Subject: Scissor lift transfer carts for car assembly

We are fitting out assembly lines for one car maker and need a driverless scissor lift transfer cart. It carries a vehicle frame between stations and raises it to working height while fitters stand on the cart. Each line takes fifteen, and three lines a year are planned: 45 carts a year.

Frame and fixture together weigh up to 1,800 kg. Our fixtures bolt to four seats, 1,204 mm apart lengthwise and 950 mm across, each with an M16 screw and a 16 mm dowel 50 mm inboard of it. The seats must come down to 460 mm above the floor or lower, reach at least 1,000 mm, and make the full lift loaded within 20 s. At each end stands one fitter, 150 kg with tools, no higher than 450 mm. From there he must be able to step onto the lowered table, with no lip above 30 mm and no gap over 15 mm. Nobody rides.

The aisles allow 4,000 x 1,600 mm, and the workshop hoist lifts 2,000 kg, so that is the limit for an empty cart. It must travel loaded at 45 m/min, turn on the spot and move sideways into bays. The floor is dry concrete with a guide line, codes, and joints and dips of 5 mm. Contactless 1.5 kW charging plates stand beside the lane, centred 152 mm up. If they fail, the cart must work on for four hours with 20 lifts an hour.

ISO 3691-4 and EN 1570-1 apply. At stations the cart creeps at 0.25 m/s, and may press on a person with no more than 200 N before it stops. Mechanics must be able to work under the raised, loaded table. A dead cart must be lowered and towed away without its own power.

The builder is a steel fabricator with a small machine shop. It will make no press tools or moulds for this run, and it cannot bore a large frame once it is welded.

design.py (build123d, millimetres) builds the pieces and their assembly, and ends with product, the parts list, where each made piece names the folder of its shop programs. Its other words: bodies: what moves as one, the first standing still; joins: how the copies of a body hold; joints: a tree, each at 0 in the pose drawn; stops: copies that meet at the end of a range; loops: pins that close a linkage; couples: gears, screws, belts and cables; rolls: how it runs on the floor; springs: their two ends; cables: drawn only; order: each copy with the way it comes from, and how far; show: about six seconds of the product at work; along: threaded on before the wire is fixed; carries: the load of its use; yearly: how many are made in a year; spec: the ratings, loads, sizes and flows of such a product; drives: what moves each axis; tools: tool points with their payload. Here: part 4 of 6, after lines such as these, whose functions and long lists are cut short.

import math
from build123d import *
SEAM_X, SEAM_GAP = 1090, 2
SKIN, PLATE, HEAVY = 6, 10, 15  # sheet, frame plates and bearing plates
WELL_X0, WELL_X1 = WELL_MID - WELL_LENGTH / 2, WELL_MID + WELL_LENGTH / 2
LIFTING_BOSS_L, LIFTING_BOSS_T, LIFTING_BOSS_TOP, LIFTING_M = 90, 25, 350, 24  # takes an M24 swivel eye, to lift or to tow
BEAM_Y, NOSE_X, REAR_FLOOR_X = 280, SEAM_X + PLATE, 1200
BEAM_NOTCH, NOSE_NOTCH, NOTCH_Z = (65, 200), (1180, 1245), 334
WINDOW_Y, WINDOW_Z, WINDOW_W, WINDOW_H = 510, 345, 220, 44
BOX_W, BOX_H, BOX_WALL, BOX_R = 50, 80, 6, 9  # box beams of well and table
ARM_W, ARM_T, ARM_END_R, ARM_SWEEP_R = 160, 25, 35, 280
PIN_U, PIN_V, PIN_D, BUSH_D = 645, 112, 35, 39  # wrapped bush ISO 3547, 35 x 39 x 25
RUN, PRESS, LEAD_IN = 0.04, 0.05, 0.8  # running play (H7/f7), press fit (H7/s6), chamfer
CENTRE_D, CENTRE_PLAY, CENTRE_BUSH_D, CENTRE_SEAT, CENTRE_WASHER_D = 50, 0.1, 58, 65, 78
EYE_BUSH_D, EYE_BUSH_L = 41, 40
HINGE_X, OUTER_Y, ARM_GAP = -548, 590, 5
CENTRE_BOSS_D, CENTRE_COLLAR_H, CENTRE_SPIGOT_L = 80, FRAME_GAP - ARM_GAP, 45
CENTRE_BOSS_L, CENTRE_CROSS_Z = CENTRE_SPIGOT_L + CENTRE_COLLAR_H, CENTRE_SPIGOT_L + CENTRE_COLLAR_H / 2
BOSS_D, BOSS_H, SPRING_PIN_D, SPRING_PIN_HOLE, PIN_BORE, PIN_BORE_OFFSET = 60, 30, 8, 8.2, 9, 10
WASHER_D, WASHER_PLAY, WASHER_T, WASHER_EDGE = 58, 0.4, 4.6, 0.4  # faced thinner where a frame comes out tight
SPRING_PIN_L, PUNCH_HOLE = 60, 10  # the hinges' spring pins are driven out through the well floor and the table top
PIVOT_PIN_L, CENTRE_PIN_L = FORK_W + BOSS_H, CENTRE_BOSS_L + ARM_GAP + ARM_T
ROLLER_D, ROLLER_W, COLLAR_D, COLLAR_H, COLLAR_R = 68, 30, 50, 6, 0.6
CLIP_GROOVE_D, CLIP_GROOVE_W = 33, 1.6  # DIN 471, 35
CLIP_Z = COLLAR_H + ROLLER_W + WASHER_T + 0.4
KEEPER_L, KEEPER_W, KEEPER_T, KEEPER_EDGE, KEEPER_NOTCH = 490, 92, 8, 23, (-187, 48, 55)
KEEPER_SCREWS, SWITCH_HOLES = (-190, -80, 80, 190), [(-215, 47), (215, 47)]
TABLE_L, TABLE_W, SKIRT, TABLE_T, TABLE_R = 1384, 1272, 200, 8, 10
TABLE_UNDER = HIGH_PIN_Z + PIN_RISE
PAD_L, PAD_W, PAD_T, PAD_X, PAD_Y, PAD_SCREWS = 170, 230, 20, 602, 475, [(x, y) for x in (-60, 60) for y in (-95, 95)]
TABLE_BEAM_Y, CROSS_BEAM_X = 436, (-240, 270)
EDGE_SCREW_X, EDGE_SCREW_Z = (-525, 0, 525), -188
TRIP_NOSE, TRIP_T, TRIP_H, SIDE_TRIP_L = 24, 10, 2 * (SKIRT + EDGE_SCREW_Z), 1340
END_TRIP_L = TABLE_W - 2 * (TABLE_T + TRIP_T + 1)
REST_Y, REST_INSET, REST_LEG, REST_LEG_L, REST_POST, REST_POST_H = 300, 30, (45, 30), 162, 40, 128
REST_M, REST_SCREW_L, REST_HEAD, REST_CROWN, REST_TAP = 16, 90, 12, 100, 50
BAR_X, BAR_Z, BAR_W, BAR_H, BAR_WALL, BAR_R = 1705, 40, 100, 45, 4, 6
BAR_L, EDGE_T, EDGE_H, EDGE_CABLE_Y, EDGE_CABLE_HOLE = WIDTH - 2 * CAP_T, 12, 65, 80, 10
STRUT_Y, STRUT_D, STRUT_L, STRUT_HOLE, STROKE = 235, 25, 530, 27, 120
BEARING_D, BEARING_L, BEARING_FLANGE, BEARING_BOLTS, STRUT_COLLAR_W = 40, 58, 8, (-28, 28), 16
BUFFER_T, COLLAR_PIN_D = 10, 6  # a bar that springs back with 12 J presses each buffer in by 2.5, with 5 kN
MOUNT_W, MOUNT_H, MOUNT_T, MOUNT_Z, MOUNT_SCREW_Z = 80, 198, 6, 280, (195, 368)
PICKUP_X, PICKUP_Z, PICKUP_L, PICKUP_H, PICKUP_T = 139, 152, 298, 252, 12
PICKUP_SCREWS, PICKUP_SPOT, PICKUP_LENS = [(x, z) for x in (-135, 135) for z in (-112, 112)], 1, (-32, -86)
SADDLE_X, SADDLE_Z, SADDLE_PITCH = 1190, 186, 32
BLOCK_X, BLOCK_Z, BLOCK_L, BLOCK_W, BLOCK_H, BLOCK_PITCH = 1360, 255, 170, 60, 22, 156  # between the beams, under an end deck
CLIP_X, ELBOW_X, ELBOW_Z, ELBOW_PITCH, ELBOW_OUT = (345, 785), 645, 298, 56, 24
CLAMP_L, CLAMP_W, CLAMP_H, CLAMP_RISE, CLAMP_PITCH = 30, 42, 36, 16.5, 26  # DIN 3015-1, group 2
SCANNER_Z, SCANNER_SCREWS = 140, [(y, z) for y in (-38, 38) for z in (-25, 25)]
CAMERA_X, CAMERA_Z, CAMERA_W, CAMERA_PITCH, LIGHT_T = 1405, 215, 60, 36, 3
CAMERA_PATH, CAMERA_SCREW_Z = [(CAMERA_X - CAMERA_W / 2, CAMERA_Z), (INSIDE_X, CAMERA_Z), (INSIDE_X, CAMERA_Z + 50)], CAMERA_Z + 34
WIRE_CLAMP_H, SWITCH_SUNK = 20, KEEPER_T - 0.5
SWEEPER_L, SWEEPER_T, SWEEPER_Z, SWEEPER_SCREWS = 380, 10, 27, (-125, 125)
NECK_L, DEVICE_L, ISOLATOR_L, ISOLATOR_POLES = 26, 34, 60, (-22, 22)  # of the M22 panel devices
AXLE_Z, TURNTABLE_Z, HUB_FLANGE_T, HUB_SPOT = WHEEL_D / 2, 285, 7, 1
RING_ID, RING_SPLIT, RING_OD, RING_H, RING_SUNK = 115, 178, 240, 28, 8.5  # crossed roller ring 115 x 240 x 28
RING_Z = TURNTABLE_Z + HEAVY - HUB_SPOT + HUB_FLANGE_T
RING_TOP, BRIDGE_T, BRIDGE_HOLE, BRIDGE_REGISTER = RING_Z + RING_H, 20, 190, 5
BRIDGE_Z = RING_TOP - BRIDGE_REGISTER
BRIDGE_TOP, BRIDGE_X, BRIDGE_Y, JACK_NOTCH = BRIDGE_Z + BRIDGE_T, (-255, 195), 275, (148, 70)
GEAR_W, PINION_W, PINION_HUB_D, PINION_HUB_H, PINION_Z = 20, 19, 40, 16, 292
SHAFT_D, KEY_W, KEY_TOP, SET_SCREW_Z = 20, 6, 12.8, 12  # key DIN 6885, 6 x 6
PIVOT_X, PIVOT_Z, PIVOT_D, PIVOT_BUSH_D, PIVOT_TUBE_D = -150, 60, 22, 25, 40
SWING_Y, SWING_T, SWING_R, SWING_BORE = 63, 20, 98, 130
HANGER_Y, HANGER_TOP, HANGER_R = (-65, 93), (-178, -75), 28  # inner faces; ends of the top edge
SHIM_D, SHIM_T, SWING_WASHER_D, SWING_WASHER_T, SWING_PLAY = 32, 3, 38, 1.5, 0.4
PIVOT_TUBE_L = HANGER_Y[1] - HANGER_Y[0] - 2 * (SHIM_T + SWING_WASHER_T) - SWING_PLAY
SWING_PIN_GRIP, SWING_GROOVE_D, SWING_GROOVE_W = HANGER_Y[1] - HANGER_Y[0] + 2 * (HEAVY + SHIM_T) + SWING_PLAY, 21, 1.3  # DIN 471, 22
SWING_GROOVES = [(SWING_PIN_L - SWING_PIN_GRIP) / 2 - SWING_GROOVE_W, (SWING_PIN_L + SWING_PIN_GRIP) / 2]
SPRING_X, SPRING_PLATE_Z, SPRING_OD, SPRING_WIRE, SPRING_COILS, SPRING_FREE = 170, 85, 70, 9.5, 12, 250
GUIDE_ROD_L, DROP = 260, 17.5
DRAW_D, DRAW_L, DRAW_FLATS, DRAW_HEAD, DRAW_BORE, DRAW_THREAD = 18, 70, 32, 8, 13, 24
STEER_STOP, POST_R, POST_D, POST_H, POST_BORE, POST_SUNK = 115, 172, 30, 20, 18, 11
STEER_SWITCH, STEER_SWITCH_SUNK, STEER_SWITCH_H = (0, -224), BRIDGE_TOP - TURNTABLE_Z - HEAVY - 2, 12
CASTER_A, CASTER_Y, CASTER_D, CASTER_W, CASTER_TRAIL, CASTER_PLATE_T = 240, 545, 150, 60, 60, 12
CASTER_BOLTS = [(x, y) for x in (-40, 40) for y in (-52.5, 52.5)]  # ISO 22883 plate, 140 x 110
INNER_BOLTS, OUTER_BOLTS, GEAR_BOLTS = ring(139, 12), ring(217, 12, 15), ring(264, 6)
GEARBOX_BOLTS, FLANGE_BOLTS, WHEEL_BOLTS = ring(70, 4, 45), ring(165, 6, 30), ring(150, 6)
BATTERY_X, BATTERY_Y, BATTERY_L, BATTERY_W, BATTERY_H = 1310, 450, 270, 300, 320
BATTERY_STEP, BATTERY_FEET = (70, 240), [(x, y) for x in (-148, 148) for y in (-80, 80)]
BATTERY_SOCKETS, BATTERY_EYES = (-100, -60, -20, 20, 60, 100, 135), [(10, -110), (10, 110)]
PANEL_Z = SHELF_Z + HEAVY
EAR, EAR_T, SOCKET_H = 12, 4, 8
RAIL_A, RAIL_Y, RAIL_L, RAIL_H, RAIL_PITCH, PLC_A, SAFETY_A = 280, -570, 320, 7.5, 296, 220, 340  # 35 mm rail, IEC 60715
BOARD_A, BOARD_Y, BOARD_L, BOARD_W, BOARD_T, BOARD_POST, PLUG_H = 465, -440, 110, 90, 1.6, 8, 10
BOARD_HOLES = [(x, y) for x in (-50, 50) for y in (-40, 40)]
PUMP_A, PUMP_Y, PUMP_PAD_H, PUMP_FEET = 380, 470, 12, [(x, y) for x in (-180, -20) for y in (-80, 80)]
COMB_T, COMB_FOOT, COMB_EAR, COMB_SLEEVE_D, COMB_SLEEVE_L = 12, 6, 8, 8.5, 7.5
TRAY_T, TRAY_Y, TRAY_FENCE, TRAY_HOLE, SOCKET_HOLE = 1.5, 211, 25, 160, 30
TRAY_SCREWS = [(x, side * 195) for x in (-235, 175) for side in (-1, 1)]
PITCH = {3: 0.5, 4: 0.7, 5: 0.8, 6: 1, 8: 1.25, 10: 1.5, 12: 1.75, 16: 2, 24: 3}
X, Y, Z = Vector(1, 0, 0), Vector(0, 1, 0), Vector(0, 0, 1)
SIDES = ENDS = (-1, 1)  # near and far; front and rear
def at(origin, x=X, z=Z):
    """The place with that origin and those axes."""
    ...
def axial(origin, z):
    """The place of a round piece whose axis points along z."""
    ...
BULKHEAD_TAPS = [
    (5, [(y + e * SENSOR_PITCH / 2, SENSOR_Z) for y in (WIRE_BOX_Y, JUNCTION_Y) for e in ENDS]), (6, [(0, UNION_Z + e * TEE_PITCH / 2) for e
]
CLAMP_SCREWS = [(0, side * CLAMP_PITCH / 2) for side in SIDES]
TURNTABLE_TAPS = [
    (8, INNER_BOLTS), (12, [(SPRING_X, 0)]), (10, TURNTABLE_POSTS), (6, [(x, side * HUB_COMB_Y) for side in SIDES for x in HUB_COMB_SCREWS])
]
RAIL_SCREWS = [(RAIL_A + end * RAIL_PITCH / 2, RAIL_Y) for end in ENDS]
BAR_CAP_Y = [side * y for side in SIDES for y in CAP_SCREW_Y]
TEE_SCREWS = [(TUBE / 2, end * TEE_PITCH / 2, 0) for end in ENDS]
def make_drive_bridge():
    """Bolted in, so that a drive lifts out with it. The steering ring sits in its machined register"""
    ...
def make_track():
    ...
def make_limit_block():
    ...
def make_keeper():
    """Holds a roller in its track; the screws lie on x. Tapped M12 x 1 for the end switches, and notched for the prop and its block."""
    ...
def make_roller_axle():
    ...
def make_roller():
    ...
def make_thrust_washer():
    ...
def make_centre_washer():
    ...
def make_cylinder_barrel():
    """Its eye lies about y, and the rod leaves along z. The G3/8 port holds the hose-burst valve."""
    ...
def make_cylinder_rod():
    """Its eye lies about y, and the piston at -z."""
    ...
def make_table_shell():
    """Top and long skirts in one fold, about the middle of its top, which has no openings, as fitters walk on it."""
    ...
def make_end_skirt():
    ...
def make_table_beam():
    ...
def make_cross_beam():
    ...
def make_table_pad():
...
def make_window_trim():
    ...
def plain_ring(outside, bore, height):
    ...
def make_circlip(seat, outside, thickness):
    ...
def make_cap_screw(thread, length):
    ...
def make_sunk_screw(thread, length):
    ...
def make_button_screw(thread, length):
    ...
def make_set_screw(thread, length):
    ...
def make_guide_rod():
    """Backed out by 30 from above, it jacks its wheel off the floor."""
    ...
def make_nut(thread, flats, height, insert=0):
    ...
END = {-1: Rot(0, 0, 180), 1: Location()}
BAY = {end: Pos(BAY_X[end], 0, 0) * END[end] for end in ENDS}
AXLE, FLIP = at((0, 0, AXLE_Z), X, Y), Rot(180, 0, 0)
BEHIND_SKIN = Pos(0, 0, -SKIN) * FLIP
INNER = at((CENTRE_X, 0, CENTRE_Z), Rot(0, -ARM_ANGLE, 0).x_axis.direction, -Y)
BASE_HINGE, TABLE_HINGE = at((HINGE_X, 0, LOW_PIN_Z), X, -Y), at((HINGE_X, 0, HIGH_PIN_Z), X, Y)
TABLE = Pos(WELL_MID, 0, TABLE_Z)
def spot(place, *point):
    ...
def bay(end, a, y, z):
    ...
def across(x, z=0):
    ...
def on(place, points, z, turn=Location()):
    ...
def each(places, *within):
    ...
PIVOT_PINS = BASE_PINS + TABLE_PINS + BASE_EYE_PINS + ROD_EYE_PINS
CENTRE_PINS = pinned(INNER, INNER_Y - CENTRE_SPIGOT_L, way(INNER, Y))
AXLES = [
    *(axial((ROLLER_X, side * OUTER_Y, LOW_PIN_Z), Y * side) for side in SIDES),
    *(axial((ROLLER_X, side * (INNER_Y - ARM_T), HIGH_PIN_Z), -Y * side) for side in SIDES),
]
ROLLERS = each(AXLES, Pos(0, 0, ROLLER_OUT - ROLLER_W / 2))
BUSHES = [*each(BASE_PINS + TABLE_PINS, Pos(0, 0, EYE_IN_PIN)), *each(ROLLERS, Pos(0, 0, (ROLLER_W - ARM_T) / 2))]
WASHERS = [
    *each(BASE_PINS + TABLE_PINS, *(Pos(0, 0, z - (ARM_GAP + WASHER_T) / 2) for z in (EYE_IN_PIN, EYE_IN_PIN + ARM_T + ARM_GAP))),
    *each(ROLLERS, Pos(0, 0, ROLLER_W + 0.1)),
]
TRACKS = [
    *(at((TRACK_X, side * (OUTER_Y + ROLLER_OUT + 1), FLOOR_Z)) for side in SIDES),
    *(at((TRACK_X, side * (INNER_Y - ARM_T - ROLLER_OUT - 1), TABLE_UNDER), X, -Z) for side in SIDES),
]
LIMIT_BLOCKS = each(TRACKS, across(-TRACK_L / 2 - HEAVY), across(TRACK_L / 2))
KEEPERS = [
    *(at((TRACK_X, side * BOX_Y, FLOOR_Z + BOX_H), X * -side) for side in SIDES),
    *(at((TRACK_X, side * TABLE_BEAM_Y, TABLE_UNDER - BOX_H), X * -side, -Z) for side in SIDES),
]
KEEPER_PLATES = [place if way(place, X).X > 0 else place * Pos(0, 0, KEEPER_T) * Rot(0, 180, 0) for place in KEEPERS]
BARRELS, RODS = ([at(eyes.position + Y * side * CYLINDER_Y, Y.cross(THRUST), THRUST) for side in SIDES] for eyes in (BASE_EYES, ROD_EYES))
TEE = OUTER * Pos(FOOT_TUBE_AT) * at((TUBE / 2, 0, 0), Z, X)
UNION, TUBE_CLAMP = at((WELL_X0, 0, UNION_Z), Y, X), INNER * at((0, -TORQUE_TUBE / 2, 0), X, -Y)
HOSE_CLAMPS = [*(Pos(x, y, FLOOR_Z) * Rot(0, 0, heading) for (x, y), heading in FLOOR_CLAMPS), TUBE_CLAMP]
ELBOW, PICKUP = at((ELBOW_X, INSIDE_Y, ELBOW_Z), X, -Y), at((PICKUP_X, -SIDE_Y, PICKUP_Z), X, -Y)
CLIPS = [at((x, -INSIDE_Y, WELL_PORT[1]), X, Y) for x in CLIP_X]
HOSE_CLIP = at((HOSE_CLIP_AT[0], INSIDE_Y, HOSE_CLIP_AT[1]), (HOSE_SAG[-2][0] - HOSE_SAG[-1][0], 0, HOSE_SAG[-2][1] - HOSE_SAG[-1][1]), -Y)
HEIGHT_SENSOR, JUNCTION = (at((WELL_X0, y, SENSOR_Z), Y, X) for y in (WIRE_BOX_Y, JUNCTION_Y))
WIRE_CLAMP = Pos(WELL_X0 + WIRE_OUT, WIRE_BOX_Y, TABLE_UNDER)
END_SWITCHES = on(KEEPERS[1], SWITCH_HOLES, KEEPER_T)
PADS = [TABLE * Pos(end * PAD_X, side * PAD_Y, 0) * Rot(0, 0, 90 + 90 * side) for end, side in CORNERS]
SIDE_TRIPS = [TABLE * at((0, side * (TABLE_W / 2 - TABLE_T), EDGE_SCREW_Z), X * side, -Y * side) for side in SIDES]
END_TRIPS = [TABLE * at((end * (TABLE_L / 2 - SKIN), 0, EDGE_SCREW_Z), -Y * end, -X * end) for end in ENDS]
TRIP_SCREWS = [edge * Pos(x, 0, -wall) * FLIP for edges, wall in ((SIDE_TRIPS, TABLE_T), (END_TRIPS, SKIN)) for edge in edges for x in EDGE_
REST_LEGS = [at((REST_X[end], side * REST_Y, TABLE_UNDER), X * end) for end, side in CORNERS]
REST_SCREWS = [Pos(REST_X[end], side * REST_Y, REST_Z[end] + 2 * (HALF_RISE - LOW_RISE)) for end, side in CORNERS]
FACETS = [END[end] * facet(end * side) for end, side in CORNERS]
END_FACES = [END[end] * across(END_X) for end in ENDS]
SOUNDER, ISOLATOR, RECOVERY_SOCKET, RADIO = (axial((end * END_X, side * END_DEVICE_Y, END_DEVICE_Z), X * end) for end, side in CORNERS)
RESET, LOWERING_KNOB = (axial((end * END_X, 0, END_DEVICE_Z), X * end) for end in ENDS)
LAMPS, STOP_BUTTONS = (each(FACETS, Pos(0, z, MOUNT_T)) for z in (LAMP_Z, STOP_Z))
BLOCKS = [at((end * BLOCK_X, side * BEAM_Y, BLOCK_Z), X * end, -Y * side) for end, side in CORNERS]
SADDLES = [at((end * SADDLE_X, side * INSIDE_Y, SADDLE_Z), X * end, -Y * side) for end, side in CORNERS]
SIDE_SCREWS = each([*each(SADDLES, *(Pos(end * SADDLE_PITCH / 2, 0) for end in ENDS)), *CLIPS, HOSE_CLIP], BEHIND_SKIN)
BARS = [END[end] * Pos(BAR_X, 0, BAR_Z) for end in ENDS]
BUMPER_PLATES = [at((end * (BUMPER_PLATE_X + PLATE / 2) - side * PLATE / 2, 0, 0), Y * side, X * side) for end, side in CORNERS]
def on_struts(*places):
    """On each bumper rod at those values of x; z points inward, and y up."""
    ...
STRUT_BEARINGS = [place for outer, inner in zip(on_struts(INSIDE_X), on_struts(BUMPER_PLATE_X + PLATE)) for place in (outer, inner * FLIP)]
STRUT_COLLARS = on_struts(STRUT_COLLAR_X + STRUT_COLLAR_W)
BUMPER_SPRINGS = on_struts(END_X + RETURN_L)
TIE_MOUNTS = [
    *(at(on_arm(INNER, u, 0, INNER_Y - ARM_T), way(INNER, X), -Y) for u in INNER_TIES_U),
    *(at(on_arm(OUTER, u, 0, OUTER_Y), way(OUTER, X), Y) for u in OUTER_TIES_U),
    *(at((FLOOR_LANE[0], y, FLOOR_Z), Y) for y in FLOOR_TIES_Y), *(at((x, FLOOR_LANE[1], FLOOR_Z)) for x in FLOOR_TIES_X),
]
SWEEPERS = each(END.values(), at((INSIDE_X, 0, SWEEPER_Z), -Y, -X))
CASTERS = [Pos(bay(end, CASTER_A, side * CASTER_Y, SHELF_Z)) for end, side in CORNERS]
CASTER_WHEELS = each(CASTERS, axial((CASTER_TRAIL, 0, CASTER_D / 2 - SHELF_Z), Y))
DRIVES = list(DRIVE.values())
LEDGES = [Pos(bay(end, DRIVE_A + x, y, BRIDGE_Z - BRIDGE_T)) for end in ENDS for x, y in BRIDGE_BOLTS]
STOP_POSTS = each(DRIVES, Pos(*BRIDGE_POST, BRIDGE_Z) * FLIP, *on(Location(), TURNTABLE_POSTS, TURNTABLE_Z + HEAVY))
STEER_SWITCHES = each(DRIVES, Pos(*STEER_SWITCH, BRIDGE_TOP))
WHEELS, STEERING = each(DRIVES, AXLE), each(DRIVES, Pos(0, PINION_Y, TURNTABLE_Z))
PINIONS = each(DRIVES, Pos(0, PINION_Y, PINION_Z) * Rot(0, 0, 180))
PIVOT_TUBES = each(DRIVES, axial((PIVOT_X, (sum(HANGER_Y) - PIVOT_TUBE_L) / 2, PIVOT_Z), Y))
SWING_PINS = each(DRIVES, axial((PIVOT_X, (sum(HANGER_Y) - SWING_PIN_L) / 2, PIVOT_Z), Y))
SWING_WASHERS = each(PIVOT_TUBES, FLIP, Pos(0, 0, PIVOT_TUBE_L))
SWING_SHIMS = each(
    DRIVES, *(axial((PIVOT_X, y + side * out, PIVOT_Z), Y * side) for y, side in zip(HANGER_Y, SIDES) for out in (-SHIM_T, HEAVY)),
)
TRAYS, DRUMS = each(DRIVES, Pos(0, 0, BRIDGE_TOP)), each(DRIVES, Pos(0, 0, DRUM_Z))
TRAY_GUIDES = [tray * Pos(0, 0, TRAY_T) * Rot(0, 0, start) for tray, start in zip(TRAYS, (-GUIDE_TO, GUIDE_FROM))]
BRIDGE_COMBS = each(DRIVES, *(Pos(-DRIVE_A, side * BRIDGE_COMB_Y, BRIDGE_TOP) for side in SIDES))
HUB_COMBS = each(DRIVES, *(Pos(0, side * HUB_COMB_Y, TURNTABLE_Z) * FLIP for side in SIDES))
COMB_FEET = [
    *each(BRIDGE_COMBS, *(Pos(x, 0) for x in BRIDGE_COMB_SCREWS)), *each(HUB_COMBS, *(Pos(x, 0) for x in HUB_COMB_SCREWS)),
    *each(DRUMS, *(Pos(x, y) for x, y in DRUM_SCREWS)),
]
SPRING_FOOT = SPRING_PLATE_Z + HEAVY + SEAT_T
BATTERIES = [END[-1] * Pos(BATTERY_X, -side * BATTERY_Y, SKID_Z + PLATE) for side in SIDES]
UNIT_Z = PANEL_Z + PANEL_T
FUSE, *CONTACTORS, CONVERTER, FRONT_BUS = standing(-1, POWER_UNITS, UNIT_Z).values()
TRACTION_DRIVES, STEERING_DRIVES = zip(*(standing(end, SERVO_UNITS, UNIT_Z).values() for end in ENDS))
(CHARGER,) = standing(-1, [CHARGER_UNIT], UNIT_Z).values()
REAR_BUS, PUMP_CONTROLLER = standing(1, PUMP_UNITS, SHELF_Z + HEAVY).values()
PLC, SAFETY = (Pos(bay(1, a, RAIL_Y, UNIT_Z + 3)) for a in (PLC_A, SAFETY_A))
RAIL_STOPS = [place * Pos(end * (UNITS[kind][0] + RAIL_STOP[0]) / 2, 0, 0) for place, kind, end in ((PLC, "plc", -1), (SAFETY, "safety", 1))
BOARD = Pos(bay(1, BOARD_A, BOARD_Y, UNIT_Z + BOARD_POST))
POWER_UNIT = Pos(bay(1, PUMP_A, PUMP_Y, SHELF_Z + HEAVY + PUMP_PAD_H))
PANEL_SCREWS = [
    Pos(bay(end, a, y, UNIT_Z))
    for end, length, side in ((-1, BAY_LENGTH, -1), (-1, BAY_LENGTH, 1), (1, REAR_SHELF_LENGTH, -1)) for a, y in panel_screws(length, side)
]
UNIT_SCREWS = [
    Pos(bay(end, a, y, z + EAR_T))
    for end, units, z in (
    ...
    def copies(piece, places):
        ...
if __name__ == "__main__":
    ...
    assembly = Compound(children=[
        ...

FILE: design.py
        *copies(plain_ring(SPRING_PIN_D, 5, SPRING_PIN_L), each(PIVOT_PINS, axial((0, -SPRING_PIN_L / 2, BOSS_H / 2), Y))),  # Spring pin
        *copies(plain_ring(SPRING_PIN_D, 5, CENTRE_BOSS_D), each(CENTRE_PINS, axial((0, -CENTRE_BOSS_D / 2, CENTRE_CROSS_Z), Y))),  # Centre spring pin
        *copies(plain_ring(BUSH_D, PIN_D, ARM_T), BUSHES),  # Bush
        *copies(plain_ring(CENTRE_BUSH_D, CENTRE_D, ARM_T), each(CENTRE_PINS, Pos(0, 0, CENTRE_PIN_L - ARM_T))),  # Centre bush
        *copies(make_thrust_washer(), WASHERS),  # Thrust washer
        *copies(make_centre_washer(), each(CENTRE_PINS, Pos(0, 0, CENTRE_PIN_L - ARM_T - (ARM_GAP + WASHER_T) / 2))),  # Centre washer
        *copies(make_roller_axle(), AXLES),  # Roller axle
        *copies(make_roller(), ROLLERS),  # Roller
        *copies(make_circlip(CLIP_GROOVE_D, 41, 1.5), each(AXLES, Pos(0, 0, CLIP_Z + 0.05))),  # Roller clip
        *copies(make_track(), TRACKS),  # Track
        *copies(make_limit_block(), LIMIT_BLOCKS),  # Limit block
        *copies(make_keeper(), KEEPER_PLATES),  # Keeper
        *copies(make_cap_screw(6, 14), each(KEEPERS, *(Pos(x, 0, KEEPER_T) for x in KEEPER_SCREWS))),  # Keeper screw
        *copies(make_cylinder_barrel(), BARRELS),  # Cylinder barrel
        *copies(make_cylinder_rod(), RODS),  # Cylinder rod
        *copies(plain_ring(EYE_BUSH_D, PIN_D + RUN, EYE_BUSH_L), each(BARRELS + RODS, axial((0, -EYE_BUSH_L / 2, 0), Y))),  # Eye bush
        TEE * make_hose_tee(),  # Hose tee-1
        UNION * make_hose_union(),  # Hose union-1
        *copies(make_cap_screw(6, 40), each([TEE, UNION], *(Pos(0, y, 28) for _, y, _ in TEE_SCREWS))),  # Tee screw

        ELBOW * make_hose_elbow(),  # Hose elbow-1
        *copies(make_cap_screw(6, 10), [ELBOW * Pos(end * ELBOW_PITCH / 2, 0, EAR_T) for end in ENDS]),  # Elbow screw
        # Table
        TABLE * make_table_shell(),  # Table shell-1
        *copies(make_end_skirt(), [TABLE * END[end] * across(TABLE_L / 2 - SKIN) for end in ENDS]),  # End skirt
        *copies(make_table_beam(), [Pos(0, side * TABLE_BEAM_Y, TABLE_UNDER - BOX_H / 2) * FLIP for side in SIDES]),  # Table beam
        *copies(make_cross_beam(), [at((x, 0, TABLE_UNDER - BOX_H / 2), Y, -Z) for x in CROSS_BEAM_X]),  # Cross beam
        *copies(make_table_pad(), PADS),  # Table pad
        *copies(make_sunk_screw(8, 30), each(PADS, *on(Location(), PAD_SCREWS, PAD_T))),  # Pad screw
        *copies(make_side_trip_edge(), SIDE_TRIPS),  # Side trip edge
        *copies(make_end_trip_edge(), END_TRIPS),  # End trip edge
        *copies(make_sunk_screw(6, 16), TRIP_SCREWS),  # Trip edge screw
        *copies(make_rest_leg(), REST_LEGS),  # Rest leg
        *copies(make_rest_screw(), REST_SCREWS),  # Rest screw
        *copies(make_nut(REST_M, 24, 14.8), each(REST_LEGS, Pos(0, 0, -REST_LEG_L) * FLIP)),  # Rest nut
        # Bumpers, corners and sensors
        *copies(make_bumper_bar(), BARS),  # Bumper bar
        *copies(make_bumper_cap(), each(BARS, *(at((0, side * BAR_L / 2, 0), X, Y * side) for side in SIDES))),  # Bumper cap
        *copies(make_button_screw(4, 10), each(BARS, *(Pos(0, y, BAR_H / 2) for y in BAR_CAP_Y))),  # Cap screw
        *copies(make_safety_edge(), each(BARS, Pos(BAR_W / 2, 0, 0))),  # Safety edge
        *copies(make_bumper_strut(), on_struts(BAR_X + BAR_W / 2)),  # Bumper strut
        *copies(plain_ring(SPRING_PIN_D, 5, BAR_H), each(on_struts(BAR_X), axial((0, -BAR_H / 2, 0), Y))),  # Strut pin
        *copies(make_strut_collar(), STRUT_COLLARS),  # Strut collar
        *copies(plain_ring(COLLAR_PIN_D, 3.6, BEARING_D), each(STRUT_COLLARS, axial((0, -BEARING_D / 2, STRUT_COLLAR_W / 2), Y))),  # Collar pin
        *copies(plain_ring(BEARING_D, STRUT_D, BUFFER_T), each(STRUT_COLLARS, FLIP)),  # Strut buffer
        *copies(make_bumper_spring(), BUMPER_SPRINGS),  # Bumper spring
        *copies(make_bumper_plate(), BUMPER_PLATES),  # Bumper plate
        *copies(make_strut_bearing(), STRUT_BEARINGS),  # Strut bearing
        *copies(make_cap_screw(6, 14), each(STRUT_BEARINGS, *(Pos(x, 0, BEARING_FLANGE) for x in BEARING_BOLTS))),  # Bumper screw
        *copies(make_lamp_mount(), FACETS),  # Lamp mount
        *copies(make_button_screw(5, 12), each(FACETS, *(Pos(0, z, MOUNT_T) for z in MOUNT_SCREW_Z))),  # Mount screw
        *copies(make_lamp(), LAMPS),  # Lamp
        *copies(make_stop_button(), STOP_BUTTONS),  # Stop button
        SOUNDER * make_sounder(),  # Sounder-1
        RESET * make_reset_button(),  # Reset button-1
        RADIO * make_radio(),  # Radio-1
        RECOVERY_SOCKET * make_recovery_socket(),  # Recovery socket-1
        LOWERING_KNOB * make_lowering_knob(),  # Lowering knob-1
        *copies(make_nut(22, 27, 6), [*each([*LAMPS, *STOP_BUTTONS, SOUNDER, RESET, RECOVERY_SOCKET, RADIO, LOWERING_KNOB], BEHIND_SKIN), ISOLATOR]),  # Panel nut
        *copies(make_scanner(), each(END_FACES, Pos(0, SCANNER_Z))),  # Scanner
        *copies(make_cap_screw(5, 12), each(END_FACES, *on(Pos(0, SCANNER_Z), SCANNER_SCREWS, -SKIN, FLIP))),  # Scanner screw
        *copies(make_sweeper(), SWEEPERS),  # Sweeper
        *copies(make_button_screw(5, 12), each(SWEEPERS, *(Pos(x, 0, -SKIN) * FLIP for x in SWEEPER_SCREWS))),  # Sweeper screw
        *copies(make_camera_bracket(), END.values()),  # Camera bracket
        *copies(make_cap_screw(5, 8), each(END_FACES, *(Pos(side * CAMERA_PITCH / 2, CAMERA_SCREW_Z, -SKIN - LIGHT_T) * FLIP for side in SIDES))),  # Camera bracket screw
        *copies(make_camera(), each(END.values(), Pos(CAMERA_X, 0, CAMERA_Z))),  # Camera
        *copies(make_cap_screw(5, 10), each(END.values(), *(Pos(CAMERA_X, side * CAMERA_PITCH / 2, CAMERA_Z + LIGHT_T) for side in SIDES))),  # Camera screw
        *copies(make_field_block(), BLOCKS),  # Field block
        *copies(make_cap_screw(5, 30), each(BLOCKS, *(Pos(end * BLOCK_PITCH / 2, 0, BLOCK_H) for end in ENDS))),  # Block screw
        *copies(make_button_screw(5, 12), SIDE_SCREWS),  # Side screw
        PICKUP * make_pickup(),  # Charging pickup-1
        *copies(make_button_screw(5, 16), on(PICKUP, PICKUP_SCREWS, PICKUP_T - PICKUP_SPOT)),  # Pickup screw
        HEIGHT_SENSOR * make_height_sensor(),  # Height sensor-1
        WIRE_CLAMP * make_wire_clamp(),  # Wire clamp-1
        JUNCTION * make_well_junction(),  # Well junction-1
        *copies(make_cap_screw(5, 10), on(across(WELL_X0), BULKHEAD_TAPS[0][1], EAR_T)),  # Sensor screw
        *copies(make_end_switch(), END_SWITCHES),  # End switch
        # Drive modules
        *copies(make_drive_bridge(), each(DRIVES, Pos(0, 0, BRIDGE_Z))),  # Drive bridge
        *copies(make_cap_screw(12, 35), each(LEDGES, Pos(0, 0, 2 * BRIDGE_T))),  # Bridge screw
        *copies(make_stop_post(), STOP_POSTS),  # Stop post
        *copies(make_cap_screw(10, 20), each(STOP_POSTS, Pos(0, 0, POST_H - POST_SUNK))),  # Post screw
        *copies(make_steering_switch(), STEER_SWITCHES),  # Steering switch
        *copies(make_outer_race(), each(DRIVES, Pos(0, 0, RING_Z))),  # Outer race
        *copies(make_inner_race(), each(DRIVES, Pos(0, 0, RING_Z))),  # Inner race
        *copies(make_ring_gear(), each(DRIVES, Pos(0, 0, BRIDGE_Z - GEAR_W))),  # Ring gear
        *copies(make_steering_hub(), each(DRIVES, Pos(0, 0, RING_Z - HUB_FLANGE_T))),  # Steering hub
        *copies(make_turntable(), each(DRIVES, Pos(0, 0, TURNTABLE_Z))),  # Turntable
        *copies(make_cap_screw(8, 30), each(DRIVES, *on(Location(), OUTER_BOLTS, RING_Z + RING_SUNK, FLIP))),  # Outer race screw
        *copies(make_cap_screw(8, 40), each(DRIVES, *on(Location(), INNER_BOLTS, RING_TOP - RING_SUNK))),  # Inner race screw
        *copies(make_sunk_screw(8, 35), each(DRIVES, *on(Location(), GEAR_BOLTS, BRIDGE_TOP))),  # Ring gear screw
        *copies(make_steering_gearbox(), STEERING),  # Steering gearbox
        *copies(make_steering_motor(), STEERING),  # Steering motor
        *copies(make_steering_shaft(), each(STEERING, Rot(0, 0, 180))),  # Steering shaft
        *copies(make_cap_screw(6, 25), each(STEERING, *on(Location(), GEARBOX_BOLTS, HEAVY))),  # Gearbox screw
        *copies(make_pinion(), PINIONS),  # Pinion
        *copies(make_set_screw(6, 10), each(PINIONS, axial((0, PINION_HUB_D / 2, SET_SCREW_Z), Y))),  # Set screw
        *copies(make_hanger(), each(DRIVES, at((0, HANGER_Y[0], 0), X, -Y), at((0, HANGER_Y[1] + HEAVY, 0), X, -Y))),  # Hanger
        *copies(make_swing_arm(), each(DRIVES, at((0, SWING_Y + SWING_T, 0), X, -Y))),  # Swing arm
        *copies(make_pivot_tube(), PIVOT_TUBES),  # Pivot tube
        *copies(plain_ring(PIVOT_BUSH_D, PIVOT_D, ARM_T), each(PIVOT_TUBES, Pos(0, 0, 1), Pos(0, 0, PIVOT_TUBE_L - ARM_T - 1))),  # Swing bush
        *copies(plain_ring(SWING_WASHER_D, PIVOT_D + WASHER_PLAY, SWING_WASHER_T), SWING_WASHERS),  # Swing washer
        *copies(plain_ring(SHIM_D, PIVOT_D + 0.1, SHIM_T), SWING_SHIMS),  # Swing shim
        *copies(make_swing_pin(), SWING_PINS),  # Swing pin
        *copies(make_circlip(SWING_GROOVE_D, 27, 1.2), each(SWING_PINS, *(Pos(0, 0, z + 0.05) for z in SWING_GROOVES))),  # Swing clip
        *copies(make_spring_plate(), each(DRIVES, Pos(SPRING_X, 0, SPRING_PLATE_Z))),  # Spring plate
        *copies(make_spring_seat(), each(DRIVES, Pos(SPRING_X, 0, TURNTABLE_Z) * FLIP)),  # Spring seat
        *copies(make_lower_seat(), each(DRIVES, Pos(SPRING_X, 0, SPRING_PLATE_Z + HEAVY))),  # Lower seat
        *copies(make_spring(), each(DRIVES, Pos(SPRING_X, 0, SPRING_FOOT))),  # Spring
        *copies(make_guide_rod(), each(DRIVES, Pos(SPRING_X, 0, TURNTABLE_Z + HEAVY))),  # Guide rod
        *copies(make_draw_sleeve(), each(DRIVES, Pos(SPRING_X, 0, SPRING_PLATE_Z - DROP))),  # Draw sleeve
        *copies(make_nut(12, 18, 10.8, 3.6), each(DRIVES, Pos(SPRING_X, 0, SPRING_PLATE_Z - DROP - DRAW_HEAD) * FLIP)),  # Drop nut
        *copies(make_wheel_gearbox(), WHEELS),  # Wheel gearbox
        *copies(make_wheel_hub(), WHEELS),  # Wheel hub
        *copies(make_traction_motor(), WHEELS),  # Traction motor
        *copies(make_traction_rotor(), WHEELS),  # Traction rotor
        *copies(make_traction_brake(), WHEELS),  # Traction brake
        *copies(make_traction_encoder(), WHEELS),  # Traction encoder
        *copies(make_cap_screw(10, 30), each(WHEELS, *on(Location(), FLANGE_BOLTS, SWING_Y + SWING_T))),  # Flange screw
        *copies(make_wheel_centre(), WHEELS),  # Wheel centre
        *copies(make_tyre(), WHEELS),  # Tyre
        *copies(make_cap_screw(10, 25), each(WHEELS, *on(Location(), WHEEL_BOLTS, -30, FLIP))),  # Wheel screw
        *copies(make_caster_plate(), CASTERS),  # Caster plate
        *copies(make_caster_fork(), CASTERS),  # Caster fork
        *copies(make_caster_wheel(), CASTER_WHEELS),  # Caster wheel
        *copies(make_cap_screw(12, 25), each(CASTERS, *on(Location(), CASTER_BOLTS, -CASTER_PLATE_T, FLIP))),  # Caster screw
        # Power and controls
        *copies(make_battery(), BATTERIES),  # Battery
        *copies(make_cap_screw(8, 16), each(BATTERIES, *on(Location(), BATTERY_FEET, SKIN))),  # Battery screw
        BAY[-1] * Pos(0, 0, PANEL_Z) * make_drive_panel(),  # Drive panel-1
        BAY[-1] * Pos(0, 0, PANEL_Z) * make_power_panel(),  # Power panel-1
        BAY[1] * Pos(0, 0, PANEL_Z) * make_control_panel(),  # Control panel-1
        *copies(make_cap_screw(6, 16), PANEL_SCREWS),  # Panel screw
        FUSE * make_fuse(),  # Main fuse-1
        ISOLATOR * make_isolator(),  # Isolator-1
        *copies(make_contactor(), CONTACTORS),  # Contactor
        CONVERTER * make_converter(),  # Converter-1
        *copies(make_bus_block(), [FRONT_BUS, REAR_BUS]),  # Bus block
        CHARGER * make_charger(),  # Charger-1
        *copies(make_traction_drive(), TRACTION_DRIVES),  # Traction drive
        *copies(make_steering_drive(), STEERING_DRIVES),  # Steering drive
        PUMP_CONTROLLER * make_pump_controller(),  # Pump controller-1
        *copies(make_cap_screw(5, 10), UNIT_SCREWS),  # Unit screw
        Pos(bay(1, RAIL_A, RAIL_Y, UNIT_Z)) * make_rail(),  # Rail-1
        *copies(make_cap_screw(5, 8), on(BAY[1], RAIL_SCREWS, UNIT_Z + 1)),  # Rail screw
        PLC * make_plc(),  # PLC-1
        SAFETY * make_safety_controller(),  # Safety controller-1
        *copies(make_rail_stop(), RAIL_STOPS),  # Rail stop
        BOARD * make_interface_board(),  # Interface board-1
        *copies(plain_ring(6, 3.2, BOARD_POST), on(BOARD, BOARD_HOLES, -BOARD_POST)),  # Board spacer
        *copies(make_cap_screw(3, 16), on(BOARD, BOARD_HOLES, BOARD_T)),  # Board screw
        POWER_UNIT * make_power_unit(),  # Power unit-1
        *copies(plain_ring(28, 8.4, PUMP_PAD_H), on(POWER_UNIT, PUMP_FEET, -PUMP_PAD_H)),  # Rubber mount
        *copies(make_cap_screw(8, 30), on(POWER_UNIT, PUMP_FEET, SKIN)),  # Pump screw
        # What holds the cables
        *copies(make_cable_clip(), CLIPS),  # Cable clip
        *copies(make_cable_saddle(), SADDLES),  # Cable saddle
        HOSE_CLIP * make_hose_clip(),  # Hose clip-1
        *copies(make_hose_clamp(), HOSE_CLAMPS),  # Hose clamp
        *copies(make_cap_screw(6, 45), each(HOSE_CLAMPS, *on(Location(), CLAMP_SCREWS, CLAMP_H))),  # Clamp screw
        *copies(make_tie_mount(), TIE_MOUNTS),  # Tie mount
        *copies(make_cable_tray(), TRAYS),  # Cable tray
        *copies(make_tray_guide(), TRAY_GUIDES),  # Tray guide
        *copies(make_button_screw(6, 12), each(TRAYS, *on(Location(), TRAY_SCREWS, TRAY_T))),  # Tray screw
        DRUMS[0] * make_front_drum(),  # Front drum-1
        DRUMS[1] * make_rear_drum(),  # Rear drum-1
        *copies(make_bridge_comb(), BRIDGE_COMBS),  # Bridge comb
        *copies(make_hub_comb(), HUB_COMBS),  # Hub comb
        *copies(make_comb_sleeve(), COMB_FEET),  # Comb sleeve
        *copies(make_cap_screw(6, 16), each(COMB_FEET, Pos(0, 0, COMB_SLEEVE_L))),  # Comb screw
        *copies(make_notch_trim(), [Pos(-sum(NOSE_NOTCH) / 2, side * (BEAM_Y + PLATE / 2), NOTCH_Z) for side in SIDES]),  # Notch trim
        *copies(make_window_trim(), [at((-SEAM_X, side * WINDOW_Y, WINDOW_Z - WINDOW_H / 2), Y) for side in SIDES]),  # Window trim
    ])


# ================================================================ The product's data
ORANGE, YELLOW, STEEL, DARK = "#d8560a paint", "#f0d90e paint", "zinc steel", "blackened steel"
S235, S355, CRMO = "mild steel S235", "structural steel S355", "alloy steel 42CrMo4"


def made(material, finish, *names):
    return {name: {"folder": name.lower().replace(" ", "_"), "material": material, "finish": finish} for name in names}


def bought(name, finish, grams, material="steel", **more):
    return {"bought": name, "finish": finish, "grams": grams, "material": material, **more}


def taps(thread, points, z0, z1, pitch=None, male=False):
    return [{"male": male, "d": thread, "pitch": pitch or PITCH[thread], "from": [x, y, z0], "to": [x, y, z1]} for x, y in points]


def n(piece, *numbers):
    return [f"{piece}-{k}" for k in numbers]


def kth(k, *pieces):
    """The k-th copy of each piece."""
    return [f"{piece}-{k}" for piece in pieces]


def span(piece, first, last):
    return n(piece, *range(first, last + 1))


def batch(piece, k, size):
    """The k-th lot of that many copies."""
    return span(piece, size * (k - 1) + 1, size * k)


def joined(how, first, *others):
    return [[first, other, how] for lot in others for other in ([lot] if isinstance(lot, str) else lot)]


def put(names, direction=None, travel=0):
    names = [names] if isinstance(names, str) else names
    return {"put": names} if direction is None else {"put": names, "from": list(direction), "travel": travel}


def steered(names, *moves, **more):
    """Put in by several straight moves, which are listed from its place outward."""
    return {**put(names), "path": [list(move) for move in moves], **more}


def group(name, *steps):
    return {"group": name, "steps": list(steps)}


def hinge(name, fixed, moving, place, axis, **more):
    return {"name": name, "type": "hinge", "on": fixed, "moves": moving, "at": list(place), "axis": list(axis), **more}


WHEEL_DRIVE = "wheel drive: 48 V 1.5 kW servo, planetary gearbox 37.43:1, 24 V 8 Nm spring brake, encoder"
STEER_DRIVE = "steering gearmotor: 48 V 0.4 kW servo with absolute encoder, planetary gearbox 40:1"
CYLINDER = "hydraulic cylinder 80/40 x 230, single-acting, 160 bar, with hose-burst valve"
SLEWING_RING = "crossed roller bearing 115 x 240 x 28, sealed, 12 counterbored holes in each ring, facing opposite ways"
TRIP_EDGE, TRIP_TAPS = "safety switching edge 24 high on an aluminium carrier, 8k2", taps(6, [(x, 0) for x in EDGE_SCREW_X], 0, TRIP_T)
CASTER, DRIVE_WHEEL = "swivel castor 150 x 60, polyurethane on iron, 1000 kg", "drive wheel 250 x 100, polyurethane on iron, 1500 kg"
NECK = {"threads": taps(22, [(0, 0)], 0, -NECK_L, 1.5, True)}
BLACK, GREY, BLUE = "black plastic", "light grey plastic", "#1245b4 plastic"
# Screws are of class 8.8 or better. All but those of decks and grips are set with medium-strength thread locker.
SCREWS = {
    "ISO4762 M3x16": ["Board screw"], "ISO4762 M5x8": ["Rail screw", "Camera bracket screw"],
    "ISO4762 M5x10": ["Camera screw", "Sensor screw", "Unit screw"], "ISO4762 M5x12": ["Scanner screw"], "ISO4762 M5x30": ["Block screw"],
    "ISO4762 M6x10": ["Elbow screw"], "ISO4762 M6x14": ["Keeper screw", "Bumper screw"], "ISO4762 M6x16": ["Panel screw", "Comb screw"],
    "ISO4762 M6x25": ["Gearbox screw"], "ISO4762 M6x40": ["Tee screw"], "ISO4762 M6x45": ["Clamp screw"], "ISO4762 M8x16": ["Battery screw"],
    "ISO4762 M8x30": ["Outer race screw", "Pump screw"], "ISO4762 M8x40": ["Inner race screw"], "ISO4762 M10x20": ["Nose bolt", "Post screw"],
    "ISO4762 M10x25": ["Wheel screw"], "ISO4762 M10x30": ["Flange screw"], "ISO4762 M12x25": ["Caster screw"], "ISO4762 M12x35": ["Bridge screw"],
    "ISO10642 M4x10": ["Grip screw"], "ISO10642 M6x16": ["Trip edge screw"], "ISO10642 M8x25": ["Skid screw"], "ISO10642 M8x30": ["Pad screw"],
    "ISO10642 M8x35": ["Ring gear screw"], "ISO7380 M4x10": ["Cap screw"], "ISO7380 M5x12": ["Side screw", "Sweeper screw", "Mount screw"],
    "ISO7380 M5x16": ["Pickup screw"], "ISO7380 M6x12": ["Tray screw"], "ISO4026 M6x10": ["Set screw"],
}
PIECES = {
    **made(S235, ORANGE, "Near wall", "Far wall", "End skin", "Table shell", "End skirt"),
    **made(
        S355, ORANGE, "Well floor", "Well bulkhead", "End bulkhead", "Back wall", "Nose beam", "Front beam", "Rear beam", "Box beam", "Bridge ledge",
        "Front shelf", "Rear shelf", "Bumper plate", "Rest post", "Rest leg", "Centre boss", "Rod lug", "Prop block",
    ),
    **made(S355, ORANGE, "Battery floor", "Rear floor", "Deck lug", "Lifting boss", "Limit block", "Table beam", "Cross beam", "Service prop"),
    **made(S355, ORANGE, "Inner arm", "Outer arm", "Torque tube", "Foot tube", "Inner tie", "Outer tie", "Hinge lug", "Cylinder lug", "Pin boss"),
    **made(S355, "dark grey paint", "Drive bridge", "Turntable", "Hanger", "Swing arm", "Pivot tube", "Spring plate", "Spring seat", "Lower seat"),
    **made(S355, STEEL, "Left skid", "Right skid", "Table pad"),
    **made("steel C45", STEEL, "Stop post", "Draw sleeve"),
    **made(CRMO, STEEL, "Prop spindle"),
    **made(S235, STEEL, "Prop sleeve"),
    **made("stainless steel 304", "stainless steel", "Cable tray", "Tray guide"),
    **made(S235, YELLOW, "Lamp mount"),
    **made(S355, YELLOW, "Bumper bar"),
    **made("hardened shaft steel", "steel", "Bumper strut"),
    **made("aluminium 5052-H32", "aluminium", "Nose deck", "Front deck", "Rear deck", "Power panel", "Drive panel", "Control panel"),
    **made("galvanised steel DX51D", STEEL, "Camera bracket"),
    **made(CRMO, DARK, "Pivot pin", "Roller axle", "Roller", "Swing pin", "Ring gear", "Pinion"),
    **made(CRMO, ORANGE, "Centre pin"),
    **made(S355, DARK, "Keeper"),
    **made("steel C45", DARK, "Steering hub"),
    **made("wear steel 450 HB", "steel", "Track"),
    **made("phosphor bronze", "bronze", "Thrust washer", "Centre washer"),
    **made("spring steel", "blue paint", "Spring"),
    **made("spring steel", STEEL, "Bumper spring"),
    **made("PA12", BLACK, "Bumper cap", "Bridge comb", "Hub comb", "Front drum", "Rear drum"),
    **made("FR4", "green plastic", "Interface board"),
    **{name: {"bought": size} for size, names in SCREWS.items() for name in names},
    "Deck screw": {"bought": "ISO10642 M8x20", "finish": DARK},

    "Lifting plug": bought("screw plug M24", BLACK, 14, "PA6", threads=taps(LIFTING_M, [(0, 0)], 0, -14, male=True)),
    "Guide rod": bought("hexagon bolt M12 x 260, 8.8, fully threaded", STEEL, 210, threads=taps(12, [(0, 0)], 0, -GUIDE_ROD_L, male=True)),
    "Drop nut": {"bought": "ISO7040 M12"},
    "Panel nut": bought("panel nut M22 x 1.5", STEEL, 12, threads=taps(22, [(0, 0)], 0, 6, 1.5)),
    "Spring pin": bought("spring pin ISO 8752 8 x 60", DARK, 14, "spring steel"),
    "Centre spring pin": bought("spring pin ISO 8752 8 x 80", DARK, 19, "spring steel"),
    "Collar pin": bought("spring pin ISO 8752 6 x 40", DARK, 6, "spring steel"),
    "Strut pin": bought("spring pin ISO 8752 8 x 45", DARK, 11, "spring steel"),
    "Prop pin": bought("spring pin ISO 8752 6 x 40", DARK, 6, "spring steel"),
    "Rest screw": bought(
        "thrust bolt M16 x 90 with a crowned, hardened hexagon head", DARK, 170, threads=taps(REST_M, [(0, 0)], REST_HEAD, REST_HEAD + REST_SCREW_L, male=True),
    ),
    "Rest nut": {"bought": "ISO4032 M16"},
    "Strut bearing": bought("self-aligning linear ball bushing 25 x 40 x 58 with an oval flange, sealed, 7 kN", STEEL, 330),
    "Strut collar": bought("shaft collar DIN 705 B 25 x 40 x 16, for a cross pin of 6", STEEL, 90),
    "Strut buffer": bought("stop washer 25 x 40 x 10, polyurethane 90 Shore A", "#a8502a rubber", 9, "polyurethane"),
    # The wound bushes are glass fibre and epoxy with a PTFE liner
    "Centre bush": bought("fibre-wound self-lubricating bush 50 x 58 x 25, 140 MPa in motion", BLACK, 32, "phenolic laminate"),
    "Eye bush": bought("fibre-wound self-lubricating bush 35 x 41 x 40, 140 MPa in motion", BLACK, 27, "phenolic laminate"),
    "Bush": bought("wrapped bush ISO 3547 35 x 39 x 25, PTFE-lined", "bronze", 44, "bronze"),
    "Swing bush": bought("wrapped bush ISO 3547 22 x 25 x 25, PTFE-lined", "bronze", 21, "bronze"),
    "Swing washer": bought("thrust washer ISO 6525 22 x 38 x 1.5, PTFE-lined", "bronze", 9, "bronze"),
    "Swing shim": bought("shim rings DIN 988 22 x 32, a pack of 3 thick", "steel", 10),
    "Roller clip": bought("circlip DIN 471 35", DARK, 4, "spring steel", flexible=True),
    "Swing clip": bought("circlip DIN 471 22", DARK, 2, "spring steel", flexible=True),
    "Board spacer": bought("spacer 6 x 3.2 x 8", "white plastic", 1, "PA6"),
    "Comb sleeve": bought("headed, knurled compression limiter for M6, 8.5 x 7.5", "brass", 2, "brass"),
    "Rubber mount": bought("rubber mount 28 x 12, steel-sleeved", "black rubber", 12, "rubber NBR"),
    "Cable bush": bought("grommet 32 for a wall of 10", "black rubber", 4, "rubber EPDM"),
    "Skin grommet": bought("grommet 10 for a wall of 6", "black rubber", 1, "rubber EPDM"),
    "Bar grommet": bought("grommet 10 for a wall of 4", "black rubber", 1, "rubber EPDM"),
    "Tube grommet": bought("grommet 12 for a wall of 10", "black rubber", 2, "rubber EPDM"),
    "Sweeper": bought("strip brush 380 in an aluminium carrier", BLACK, 135, "aluminium", threads=taps(5, [(x, 0) for x in SWEEPER_SCREWS], 0, 8)),
    "Cable clip": bought("stand-off cable clip, M5 insert", BLACK, 10, "PA6", threads=taps(5, [(0, 0)], 0, 10)),
    "Cable saddle": bought(
        "cable saddle with two M5 inserts", BLACK, 28, "PA6", threads=taps(5, [(end * SADDLE_PITCH / 2, 0) for end in ENDS], 0, 10),
    ),
    "Hose clip": bought("stand-off hose clip 18, M5 insert", BLACK, 16, "PA6", threads=taps(5, [(0, 0)], 0, 10)),
    "Hose clamp": bought("hose clamp DIN 3015-1, group 2, 18, with its cover plate", BLACK, 50, "PP"),
    "Tie mount": bought("bonded cable tie mount 24 x 12, with its tie", BLACK, 1, "PA6"),
    "Notch trim": bought("edge trim with a steel clip core, for a wall of 10, cut to 45", "black rubber", 4, "rubber EPDM"),
    "Window trim": bought("edge trim with a steel clip core, for a wall of 20, cut to 200", "black rubber", 22, "rubber EPDM"),
    "Rail stop": bought("end clamp for DIN rail TS 35", GREY, 12, "PA6"),
    "Grip": bought("recessed grip 124 x 57 with a lip of 15", "stainless steel", 150, "stainless steel 304"),
    "Cylinder barrel": bought(CYLINDER, "black paint", 7800),
    "Cylinder rod": bought(CYLINDER, "chrome", 4700),
    "Power unit": bought(
        "hydraulic power unit 48 V 2.2 kW, 8 L/min, 6 L tank, 160 bar relief, check valve, flow regulator, "
        "two monitored 24 V lowering valves in series, normally closed, and a cable-pulled hand valve",
        "dark grey paint", 27500,
    ),
    "Hose tee": bought("manifold tee G3/8", STEEL, 500),
    "Hose union": bought("manifold elbow G3/8", STEEL, 490),
    "Hose elbow": bought("wall union G3/8", STEEL, 190),
    "Outer race": bought(SLEWING_RING, "steel", 4000),
    "Inner race": bought(SLEWING_RING, "steel", 2800),
    "Steering gearbox": bought(STEER_DRIVE, "aluminium", 2300, threads=taps(6, GEARBOX_BOLTS, 0, -14)),
    "Steering motor": bought(STEER_DRIVE, "black paint", 1400),
    "Steering shaft": bought(STEER_DRIVE, "steel", 500),
    "Wheel gearbox": bought(WHEEL_DRIVE, "dark grey paint", 6500, threads=taps(10, FLANGE_BOLTS, SWING_Y, 53)),
    "Wheel hub": bought(WHEEL_DRIVE, "dark grey paint", 5200, threads=taps(10, WHEEL_BOLTS, -18, -4)),
    "Traction motor": bought(WHEEL_DRIVE, "black paint", 6000),
    "Traction rotor": bought(WHEEL_DRIVE, "steel", 3000),
    "Traction brake": bought(WHEEL_DRIVE, STEEL, 1700),
    "Traction encoder": bought(WHEEL_DRIVE, BLACK, 150, "aluminium"),
    "Wheel centre": bought(DRIVE_WHEEL, "dark grey paint", 6600, "cast iron"),
    "Tyre": bought(DRIVE_WHEEL, "#a8502a rubber", 1900, "polyurethane"),
    "Caster plate": bought(CASTER, STEEL, 1950),
    "Caster fork": bought(CASTER, STEEL, 2000),
    "Caster wheel": bought(CASTER, "#a8502a rubber", 3000, "polyurethane"),
    "Battery": bought(
        "lithium battery pack 48 V 100 Ah in a steel case, with BMS, protection, thermistors, its own fuse, two pairs of power sockets and a fused charging port",
        "dark blue paint", 52000, threads=taps(8, BATTERY_EYES, BATTERY_H, BATTERY_H - 14),
    ),
    "Main fuse": bought("fuse holder with an 80 V 200 A fuse and a 10 A fused tap", BLACK, 250, "PBT-GF30"),
    "Isolator": bought(
        "battery isolator switch 48 V 250 A, M22, with key", "red plastic", 350, "PBT-GF30", threads=taps(22, [(0, 0)], -SKIN, 10, 1.5, True),
    ),
    "Contactor": bought("DC contactor 48 V 200 A with mirror contact and precharge, 24 V 10 W coil", BLACK, 550, "PBT-GF30"),
    "Bus block": bought("two-pole distribution block 48 V 250 A, with fused ways of 63 A and 20 A", BLACK, 700, "PBT-GF30"),
    "Converter": bought("DC converter 48 V to 24 V 240 W", "aluminium", 700, "aluminium"),
    "Charger": bought("inductive charging electronics 48 V 1.5 kW", "aluminium", 3200, "aluminium"),
    "Charging pickup": bought("inductive charging pickup 1.5 kW", BLUE, 3000, "PA6-GF30"),
    "Traction drive": bought("servo drive 48 V 50 A, 100 A peak, CANopen, safe torque off, safely limited speed", "aluminium", 1100, "aluminium"),
    "Steering drive": bought("servo drive 48 V 15 A, 30 A peak, CANopen, safe torque off", "aluminium", 450, "aluminium"),
    "Pump controller": bought("pump motor controller 48 V 100 A, CANopen", "aluminium", 650, "aluminium"),
    "Rail": bought("DIN rail TS 35 x 7.5", STEEL, 110),
    "PLC": bought("PLC 24 V 12 W, CANopen, Ethernet switch with three powered ports, rail clip", GREY, 500, "PC-ABS V0"),
    "Safety controller": bought(
        "safety controller 24 V 8 W, PL e, four two-pole safe outputs of 2 A with fast demagnetising, rail clip", "yellow plastic", 450, "PC-ABS V0",
    ),
    "Field block": bought("safe I/O block 24 V, 10 x M12, IP67", BLACK, 420, "PBT-GF30"),
    "Well junction": bought("sensor junction box 24 V, 3 x M8, IP67", BLACK, 130, "PBT-GF30"),
    "Height sensor": bought("draw-wire sensor 1000 mm, 24 V, absolute", "aluminium", 350, "aluminium"),
    "Wire clamp": bought("pot magnet 25 with wire clamp", STEEL, 30),
    "End switch": bought(
        "inductive proximity switch M12, 24 V, range 4", "nickel", 30, "brass", threads=taps(12, [(0, 0)], 0, -SWITCH_SUNK, 1, True),
    ),
    "Steering switch": bought(
        "fail-safe inductive switch M12, 24 V, range 4, PL d", "nickel", 45, "brass", threads=taps(12, [(0, 0)], 0, -STEER_SWITCH_SUNK, 1, True),
    ),
    "Scanner": bought("safety laser scanner 24 V 4 W", "yellow plastic", 670, "aluminium", threads=taps(5, SCANNER_SCREWS, 0, 10)),
    "Camera": bought(
        "line and code camera 24 V 6 W, Ethernet", BLACK, 200, "aluminium", threads=taps(5, [(0, side * CAMERA_PITCH / 2) for side in SIDES], 0, -10),
    ),
    "Safety edge": bought("safety switching edge 65 x 12 on a self-adhesive aluminium carrier, 8k2", "#d2bf10 rubber", 1300, "rubber EPDM"),
    "Side trip edge": bought(f"{TRIP_EDGE}, {TABLE_L} long", "#d2bf10 rubber", 1300, "aluminium", threads=TRIP_TAPS),
    "End trip edge": bought(f"{TRIP_EDGE}, {END_TRIP_L} long", "#d2bf10 rubber", 1200, "aluminium", threads=TRIP_TAPS),
    "Lamp": bought("LED dome lamp 24 V 2 W, M22", "#58e8a0 plastic", 60, "PC", **NECK),
    "Stop button": bought("emergency stop button, 2 NC, M22, with M12 plug", "#40120c plastic", 60, "PA6-GF30", **NECK),
    "Reset button": bought("push button, 1 NO, M22, with M12 plug", "blue plastic", 35, "PA6-GF30", **NECK),
    "Sounder": bought("panel sounder 24 V 1 W, M22", BLACK, 40, "PC", **NECK),
    "Radio": bought("WLAN client with antenna, 24 V 2 W, Ethernet, M22", BLACK, 90, "PC", **NECK),
    "Recovery socket": bought("panel socket 24 V 12 A, four poles, with a bridging cap, M22", BLACK, 40, "PA6-GF30", **NECK),
    "Lowering knob": bought("pull knob with Bowden cable and return spring, M22", "red plastic", 220, "PA6-GF30", **NECK),
}
PIECES["Centre pin"]["inside"] = DARK
PIECES["Turntable"]["threads"] = [thread for d, points in TURNTABLE_TAPS for thread in taps(d, points, HEAVY, 0)]
PIECES["Rest leg"]["threads"] = taps(REST_M, [(0, 0)], -REST_LEG_L, REST_TAP - REST_LEG_L)
PIECES["Draw sleeve"]["threads"] = taps(12, [(0, 0)], DRAW_L, DRAW_L - DRAW_THREAD)

NAME = {1: "front", 2: "rear"}
SIDE_NAME = {1: "near", 2: "far"}
DRUM_NAME = {1: "Front drum-1", 2: "Rear drum-1"}
BOTH = [(1, -1), (2, 1)]  # a copy's number, and its end or side
ROLLER_NAMES = [f"{level} {side} roller" for level in ("lower", "upper") for side in SIDE_NAME.values()]
CASTER_NAMES = [f"{end} {side} caster" for end in NAME.values() for side in SIDE_NAME.values()]


def axle_parts(*numbers):
    return [*n("Roller axle", *numbers), *n("Roller clip", *numbers), *n("Thrust washer", *(8 + k for k in numbers))]


def pin_parts(*numbers):
    """Boss, spring pin and pin; 9 and 10 are those at the centre."""
    return [
        name for k in numbers
        for name in (kth(k, "Pin boss", "Spring pin", "Pivot pin") if k <= 8 else kth(k - 8, "Centre boss", "Centre spring pin", "Centre pin"))
    ]


BODIES = {
    "chassis": ["Well floor-1"],
    "inner arms": [
        *n("Inner arm", 1, 2), "Torque tube-1", "Inner tie-1", *span("Rod lug", 1, 4), *pin_parts(7, 8, 9, 10), *n("Bush", 1, 2),
        *n("Centre washer", 1, 2), *axle_parts(3, 4), *n("Tie mount", 1, 2), "Tube grommet-1", "Hose clamp-3", *n("Clamp screw", 5, 6),
    ],
    "outer arms": [
        *n("Outer arm", 1, 2), "Foot tube-1", "Outer tie-1", *span("Cylinder lug", 1, 4), *pin_parts(5, 6), *n("Bush", 3, 4), *axle_parts(1, 2),
        *n("Centre bush", 1, 2), "Hose tee-1", *n("Tee screw", 1, 2), *n("Tie mount", 3, 4),
    ],
    "table": [
        "Table shell-1", *n("End skirt", 1, 2), *n("Table beam", 1, 2), *n("Cross beam", 1, 2), *span("Hinge lug", 5, 8), *pin_parts(3, 4),
        *span("Thrust washer", 5, 8), *n("Track", 3, 4), *span("Rest leg", 1, 4), *span("Rest screw", 1, 4), *span("Rest nut", 1, 4),
        *span("Limit block", 5, 8), *n("Keeper", 3, 4), *span("Keeper screw", 9, 16), *span("Table pad", 1, 4), *span("Pad screw", 1, 16),
        *n("Side trip edge", 1, 2), *n("End trip edge", 1, 2), *span("Trip edge screw", 1, 12), "Wire clamp-1",
    ],
    **{name: [f"Roller-{k}", f"Bush-{4 + k}"] for k, name in enumerate(ROLLER_NAMES, 1)},
}
JOINTS = [
    hinge("base hinge", "chassis", "inner arms", BASE_HINGE.position, -Y),
    hinge("centre pin", "inner arms", "outer arms", INNER.position, Y),
    hinge("table hinge", "outer arms", "table", TABLE_HINGE.position, -Y),
    *(hinge(name, "outer arms" if k < 2 else "inner arms", name, spot(ROLLERS[k], 0, 0, ROLLER_W / 2), Y) for k, name in enumerate(ROLLER_NAMES)),
]
LOOPS = [
    {
        "between": ["chassis" if k < 2 else "table", name], "type": "slot", "at": list(spot(ROLLERS[k], 0, 0, ROLLER_W / 2)), "axis": list(Y),
        "along": list(X),
    }
    for k, name in enumerate(ROLLER_NAMES)
]
STOPS, COUPLES, SPRINGS, DRIVE_LIST = [], [], [], []
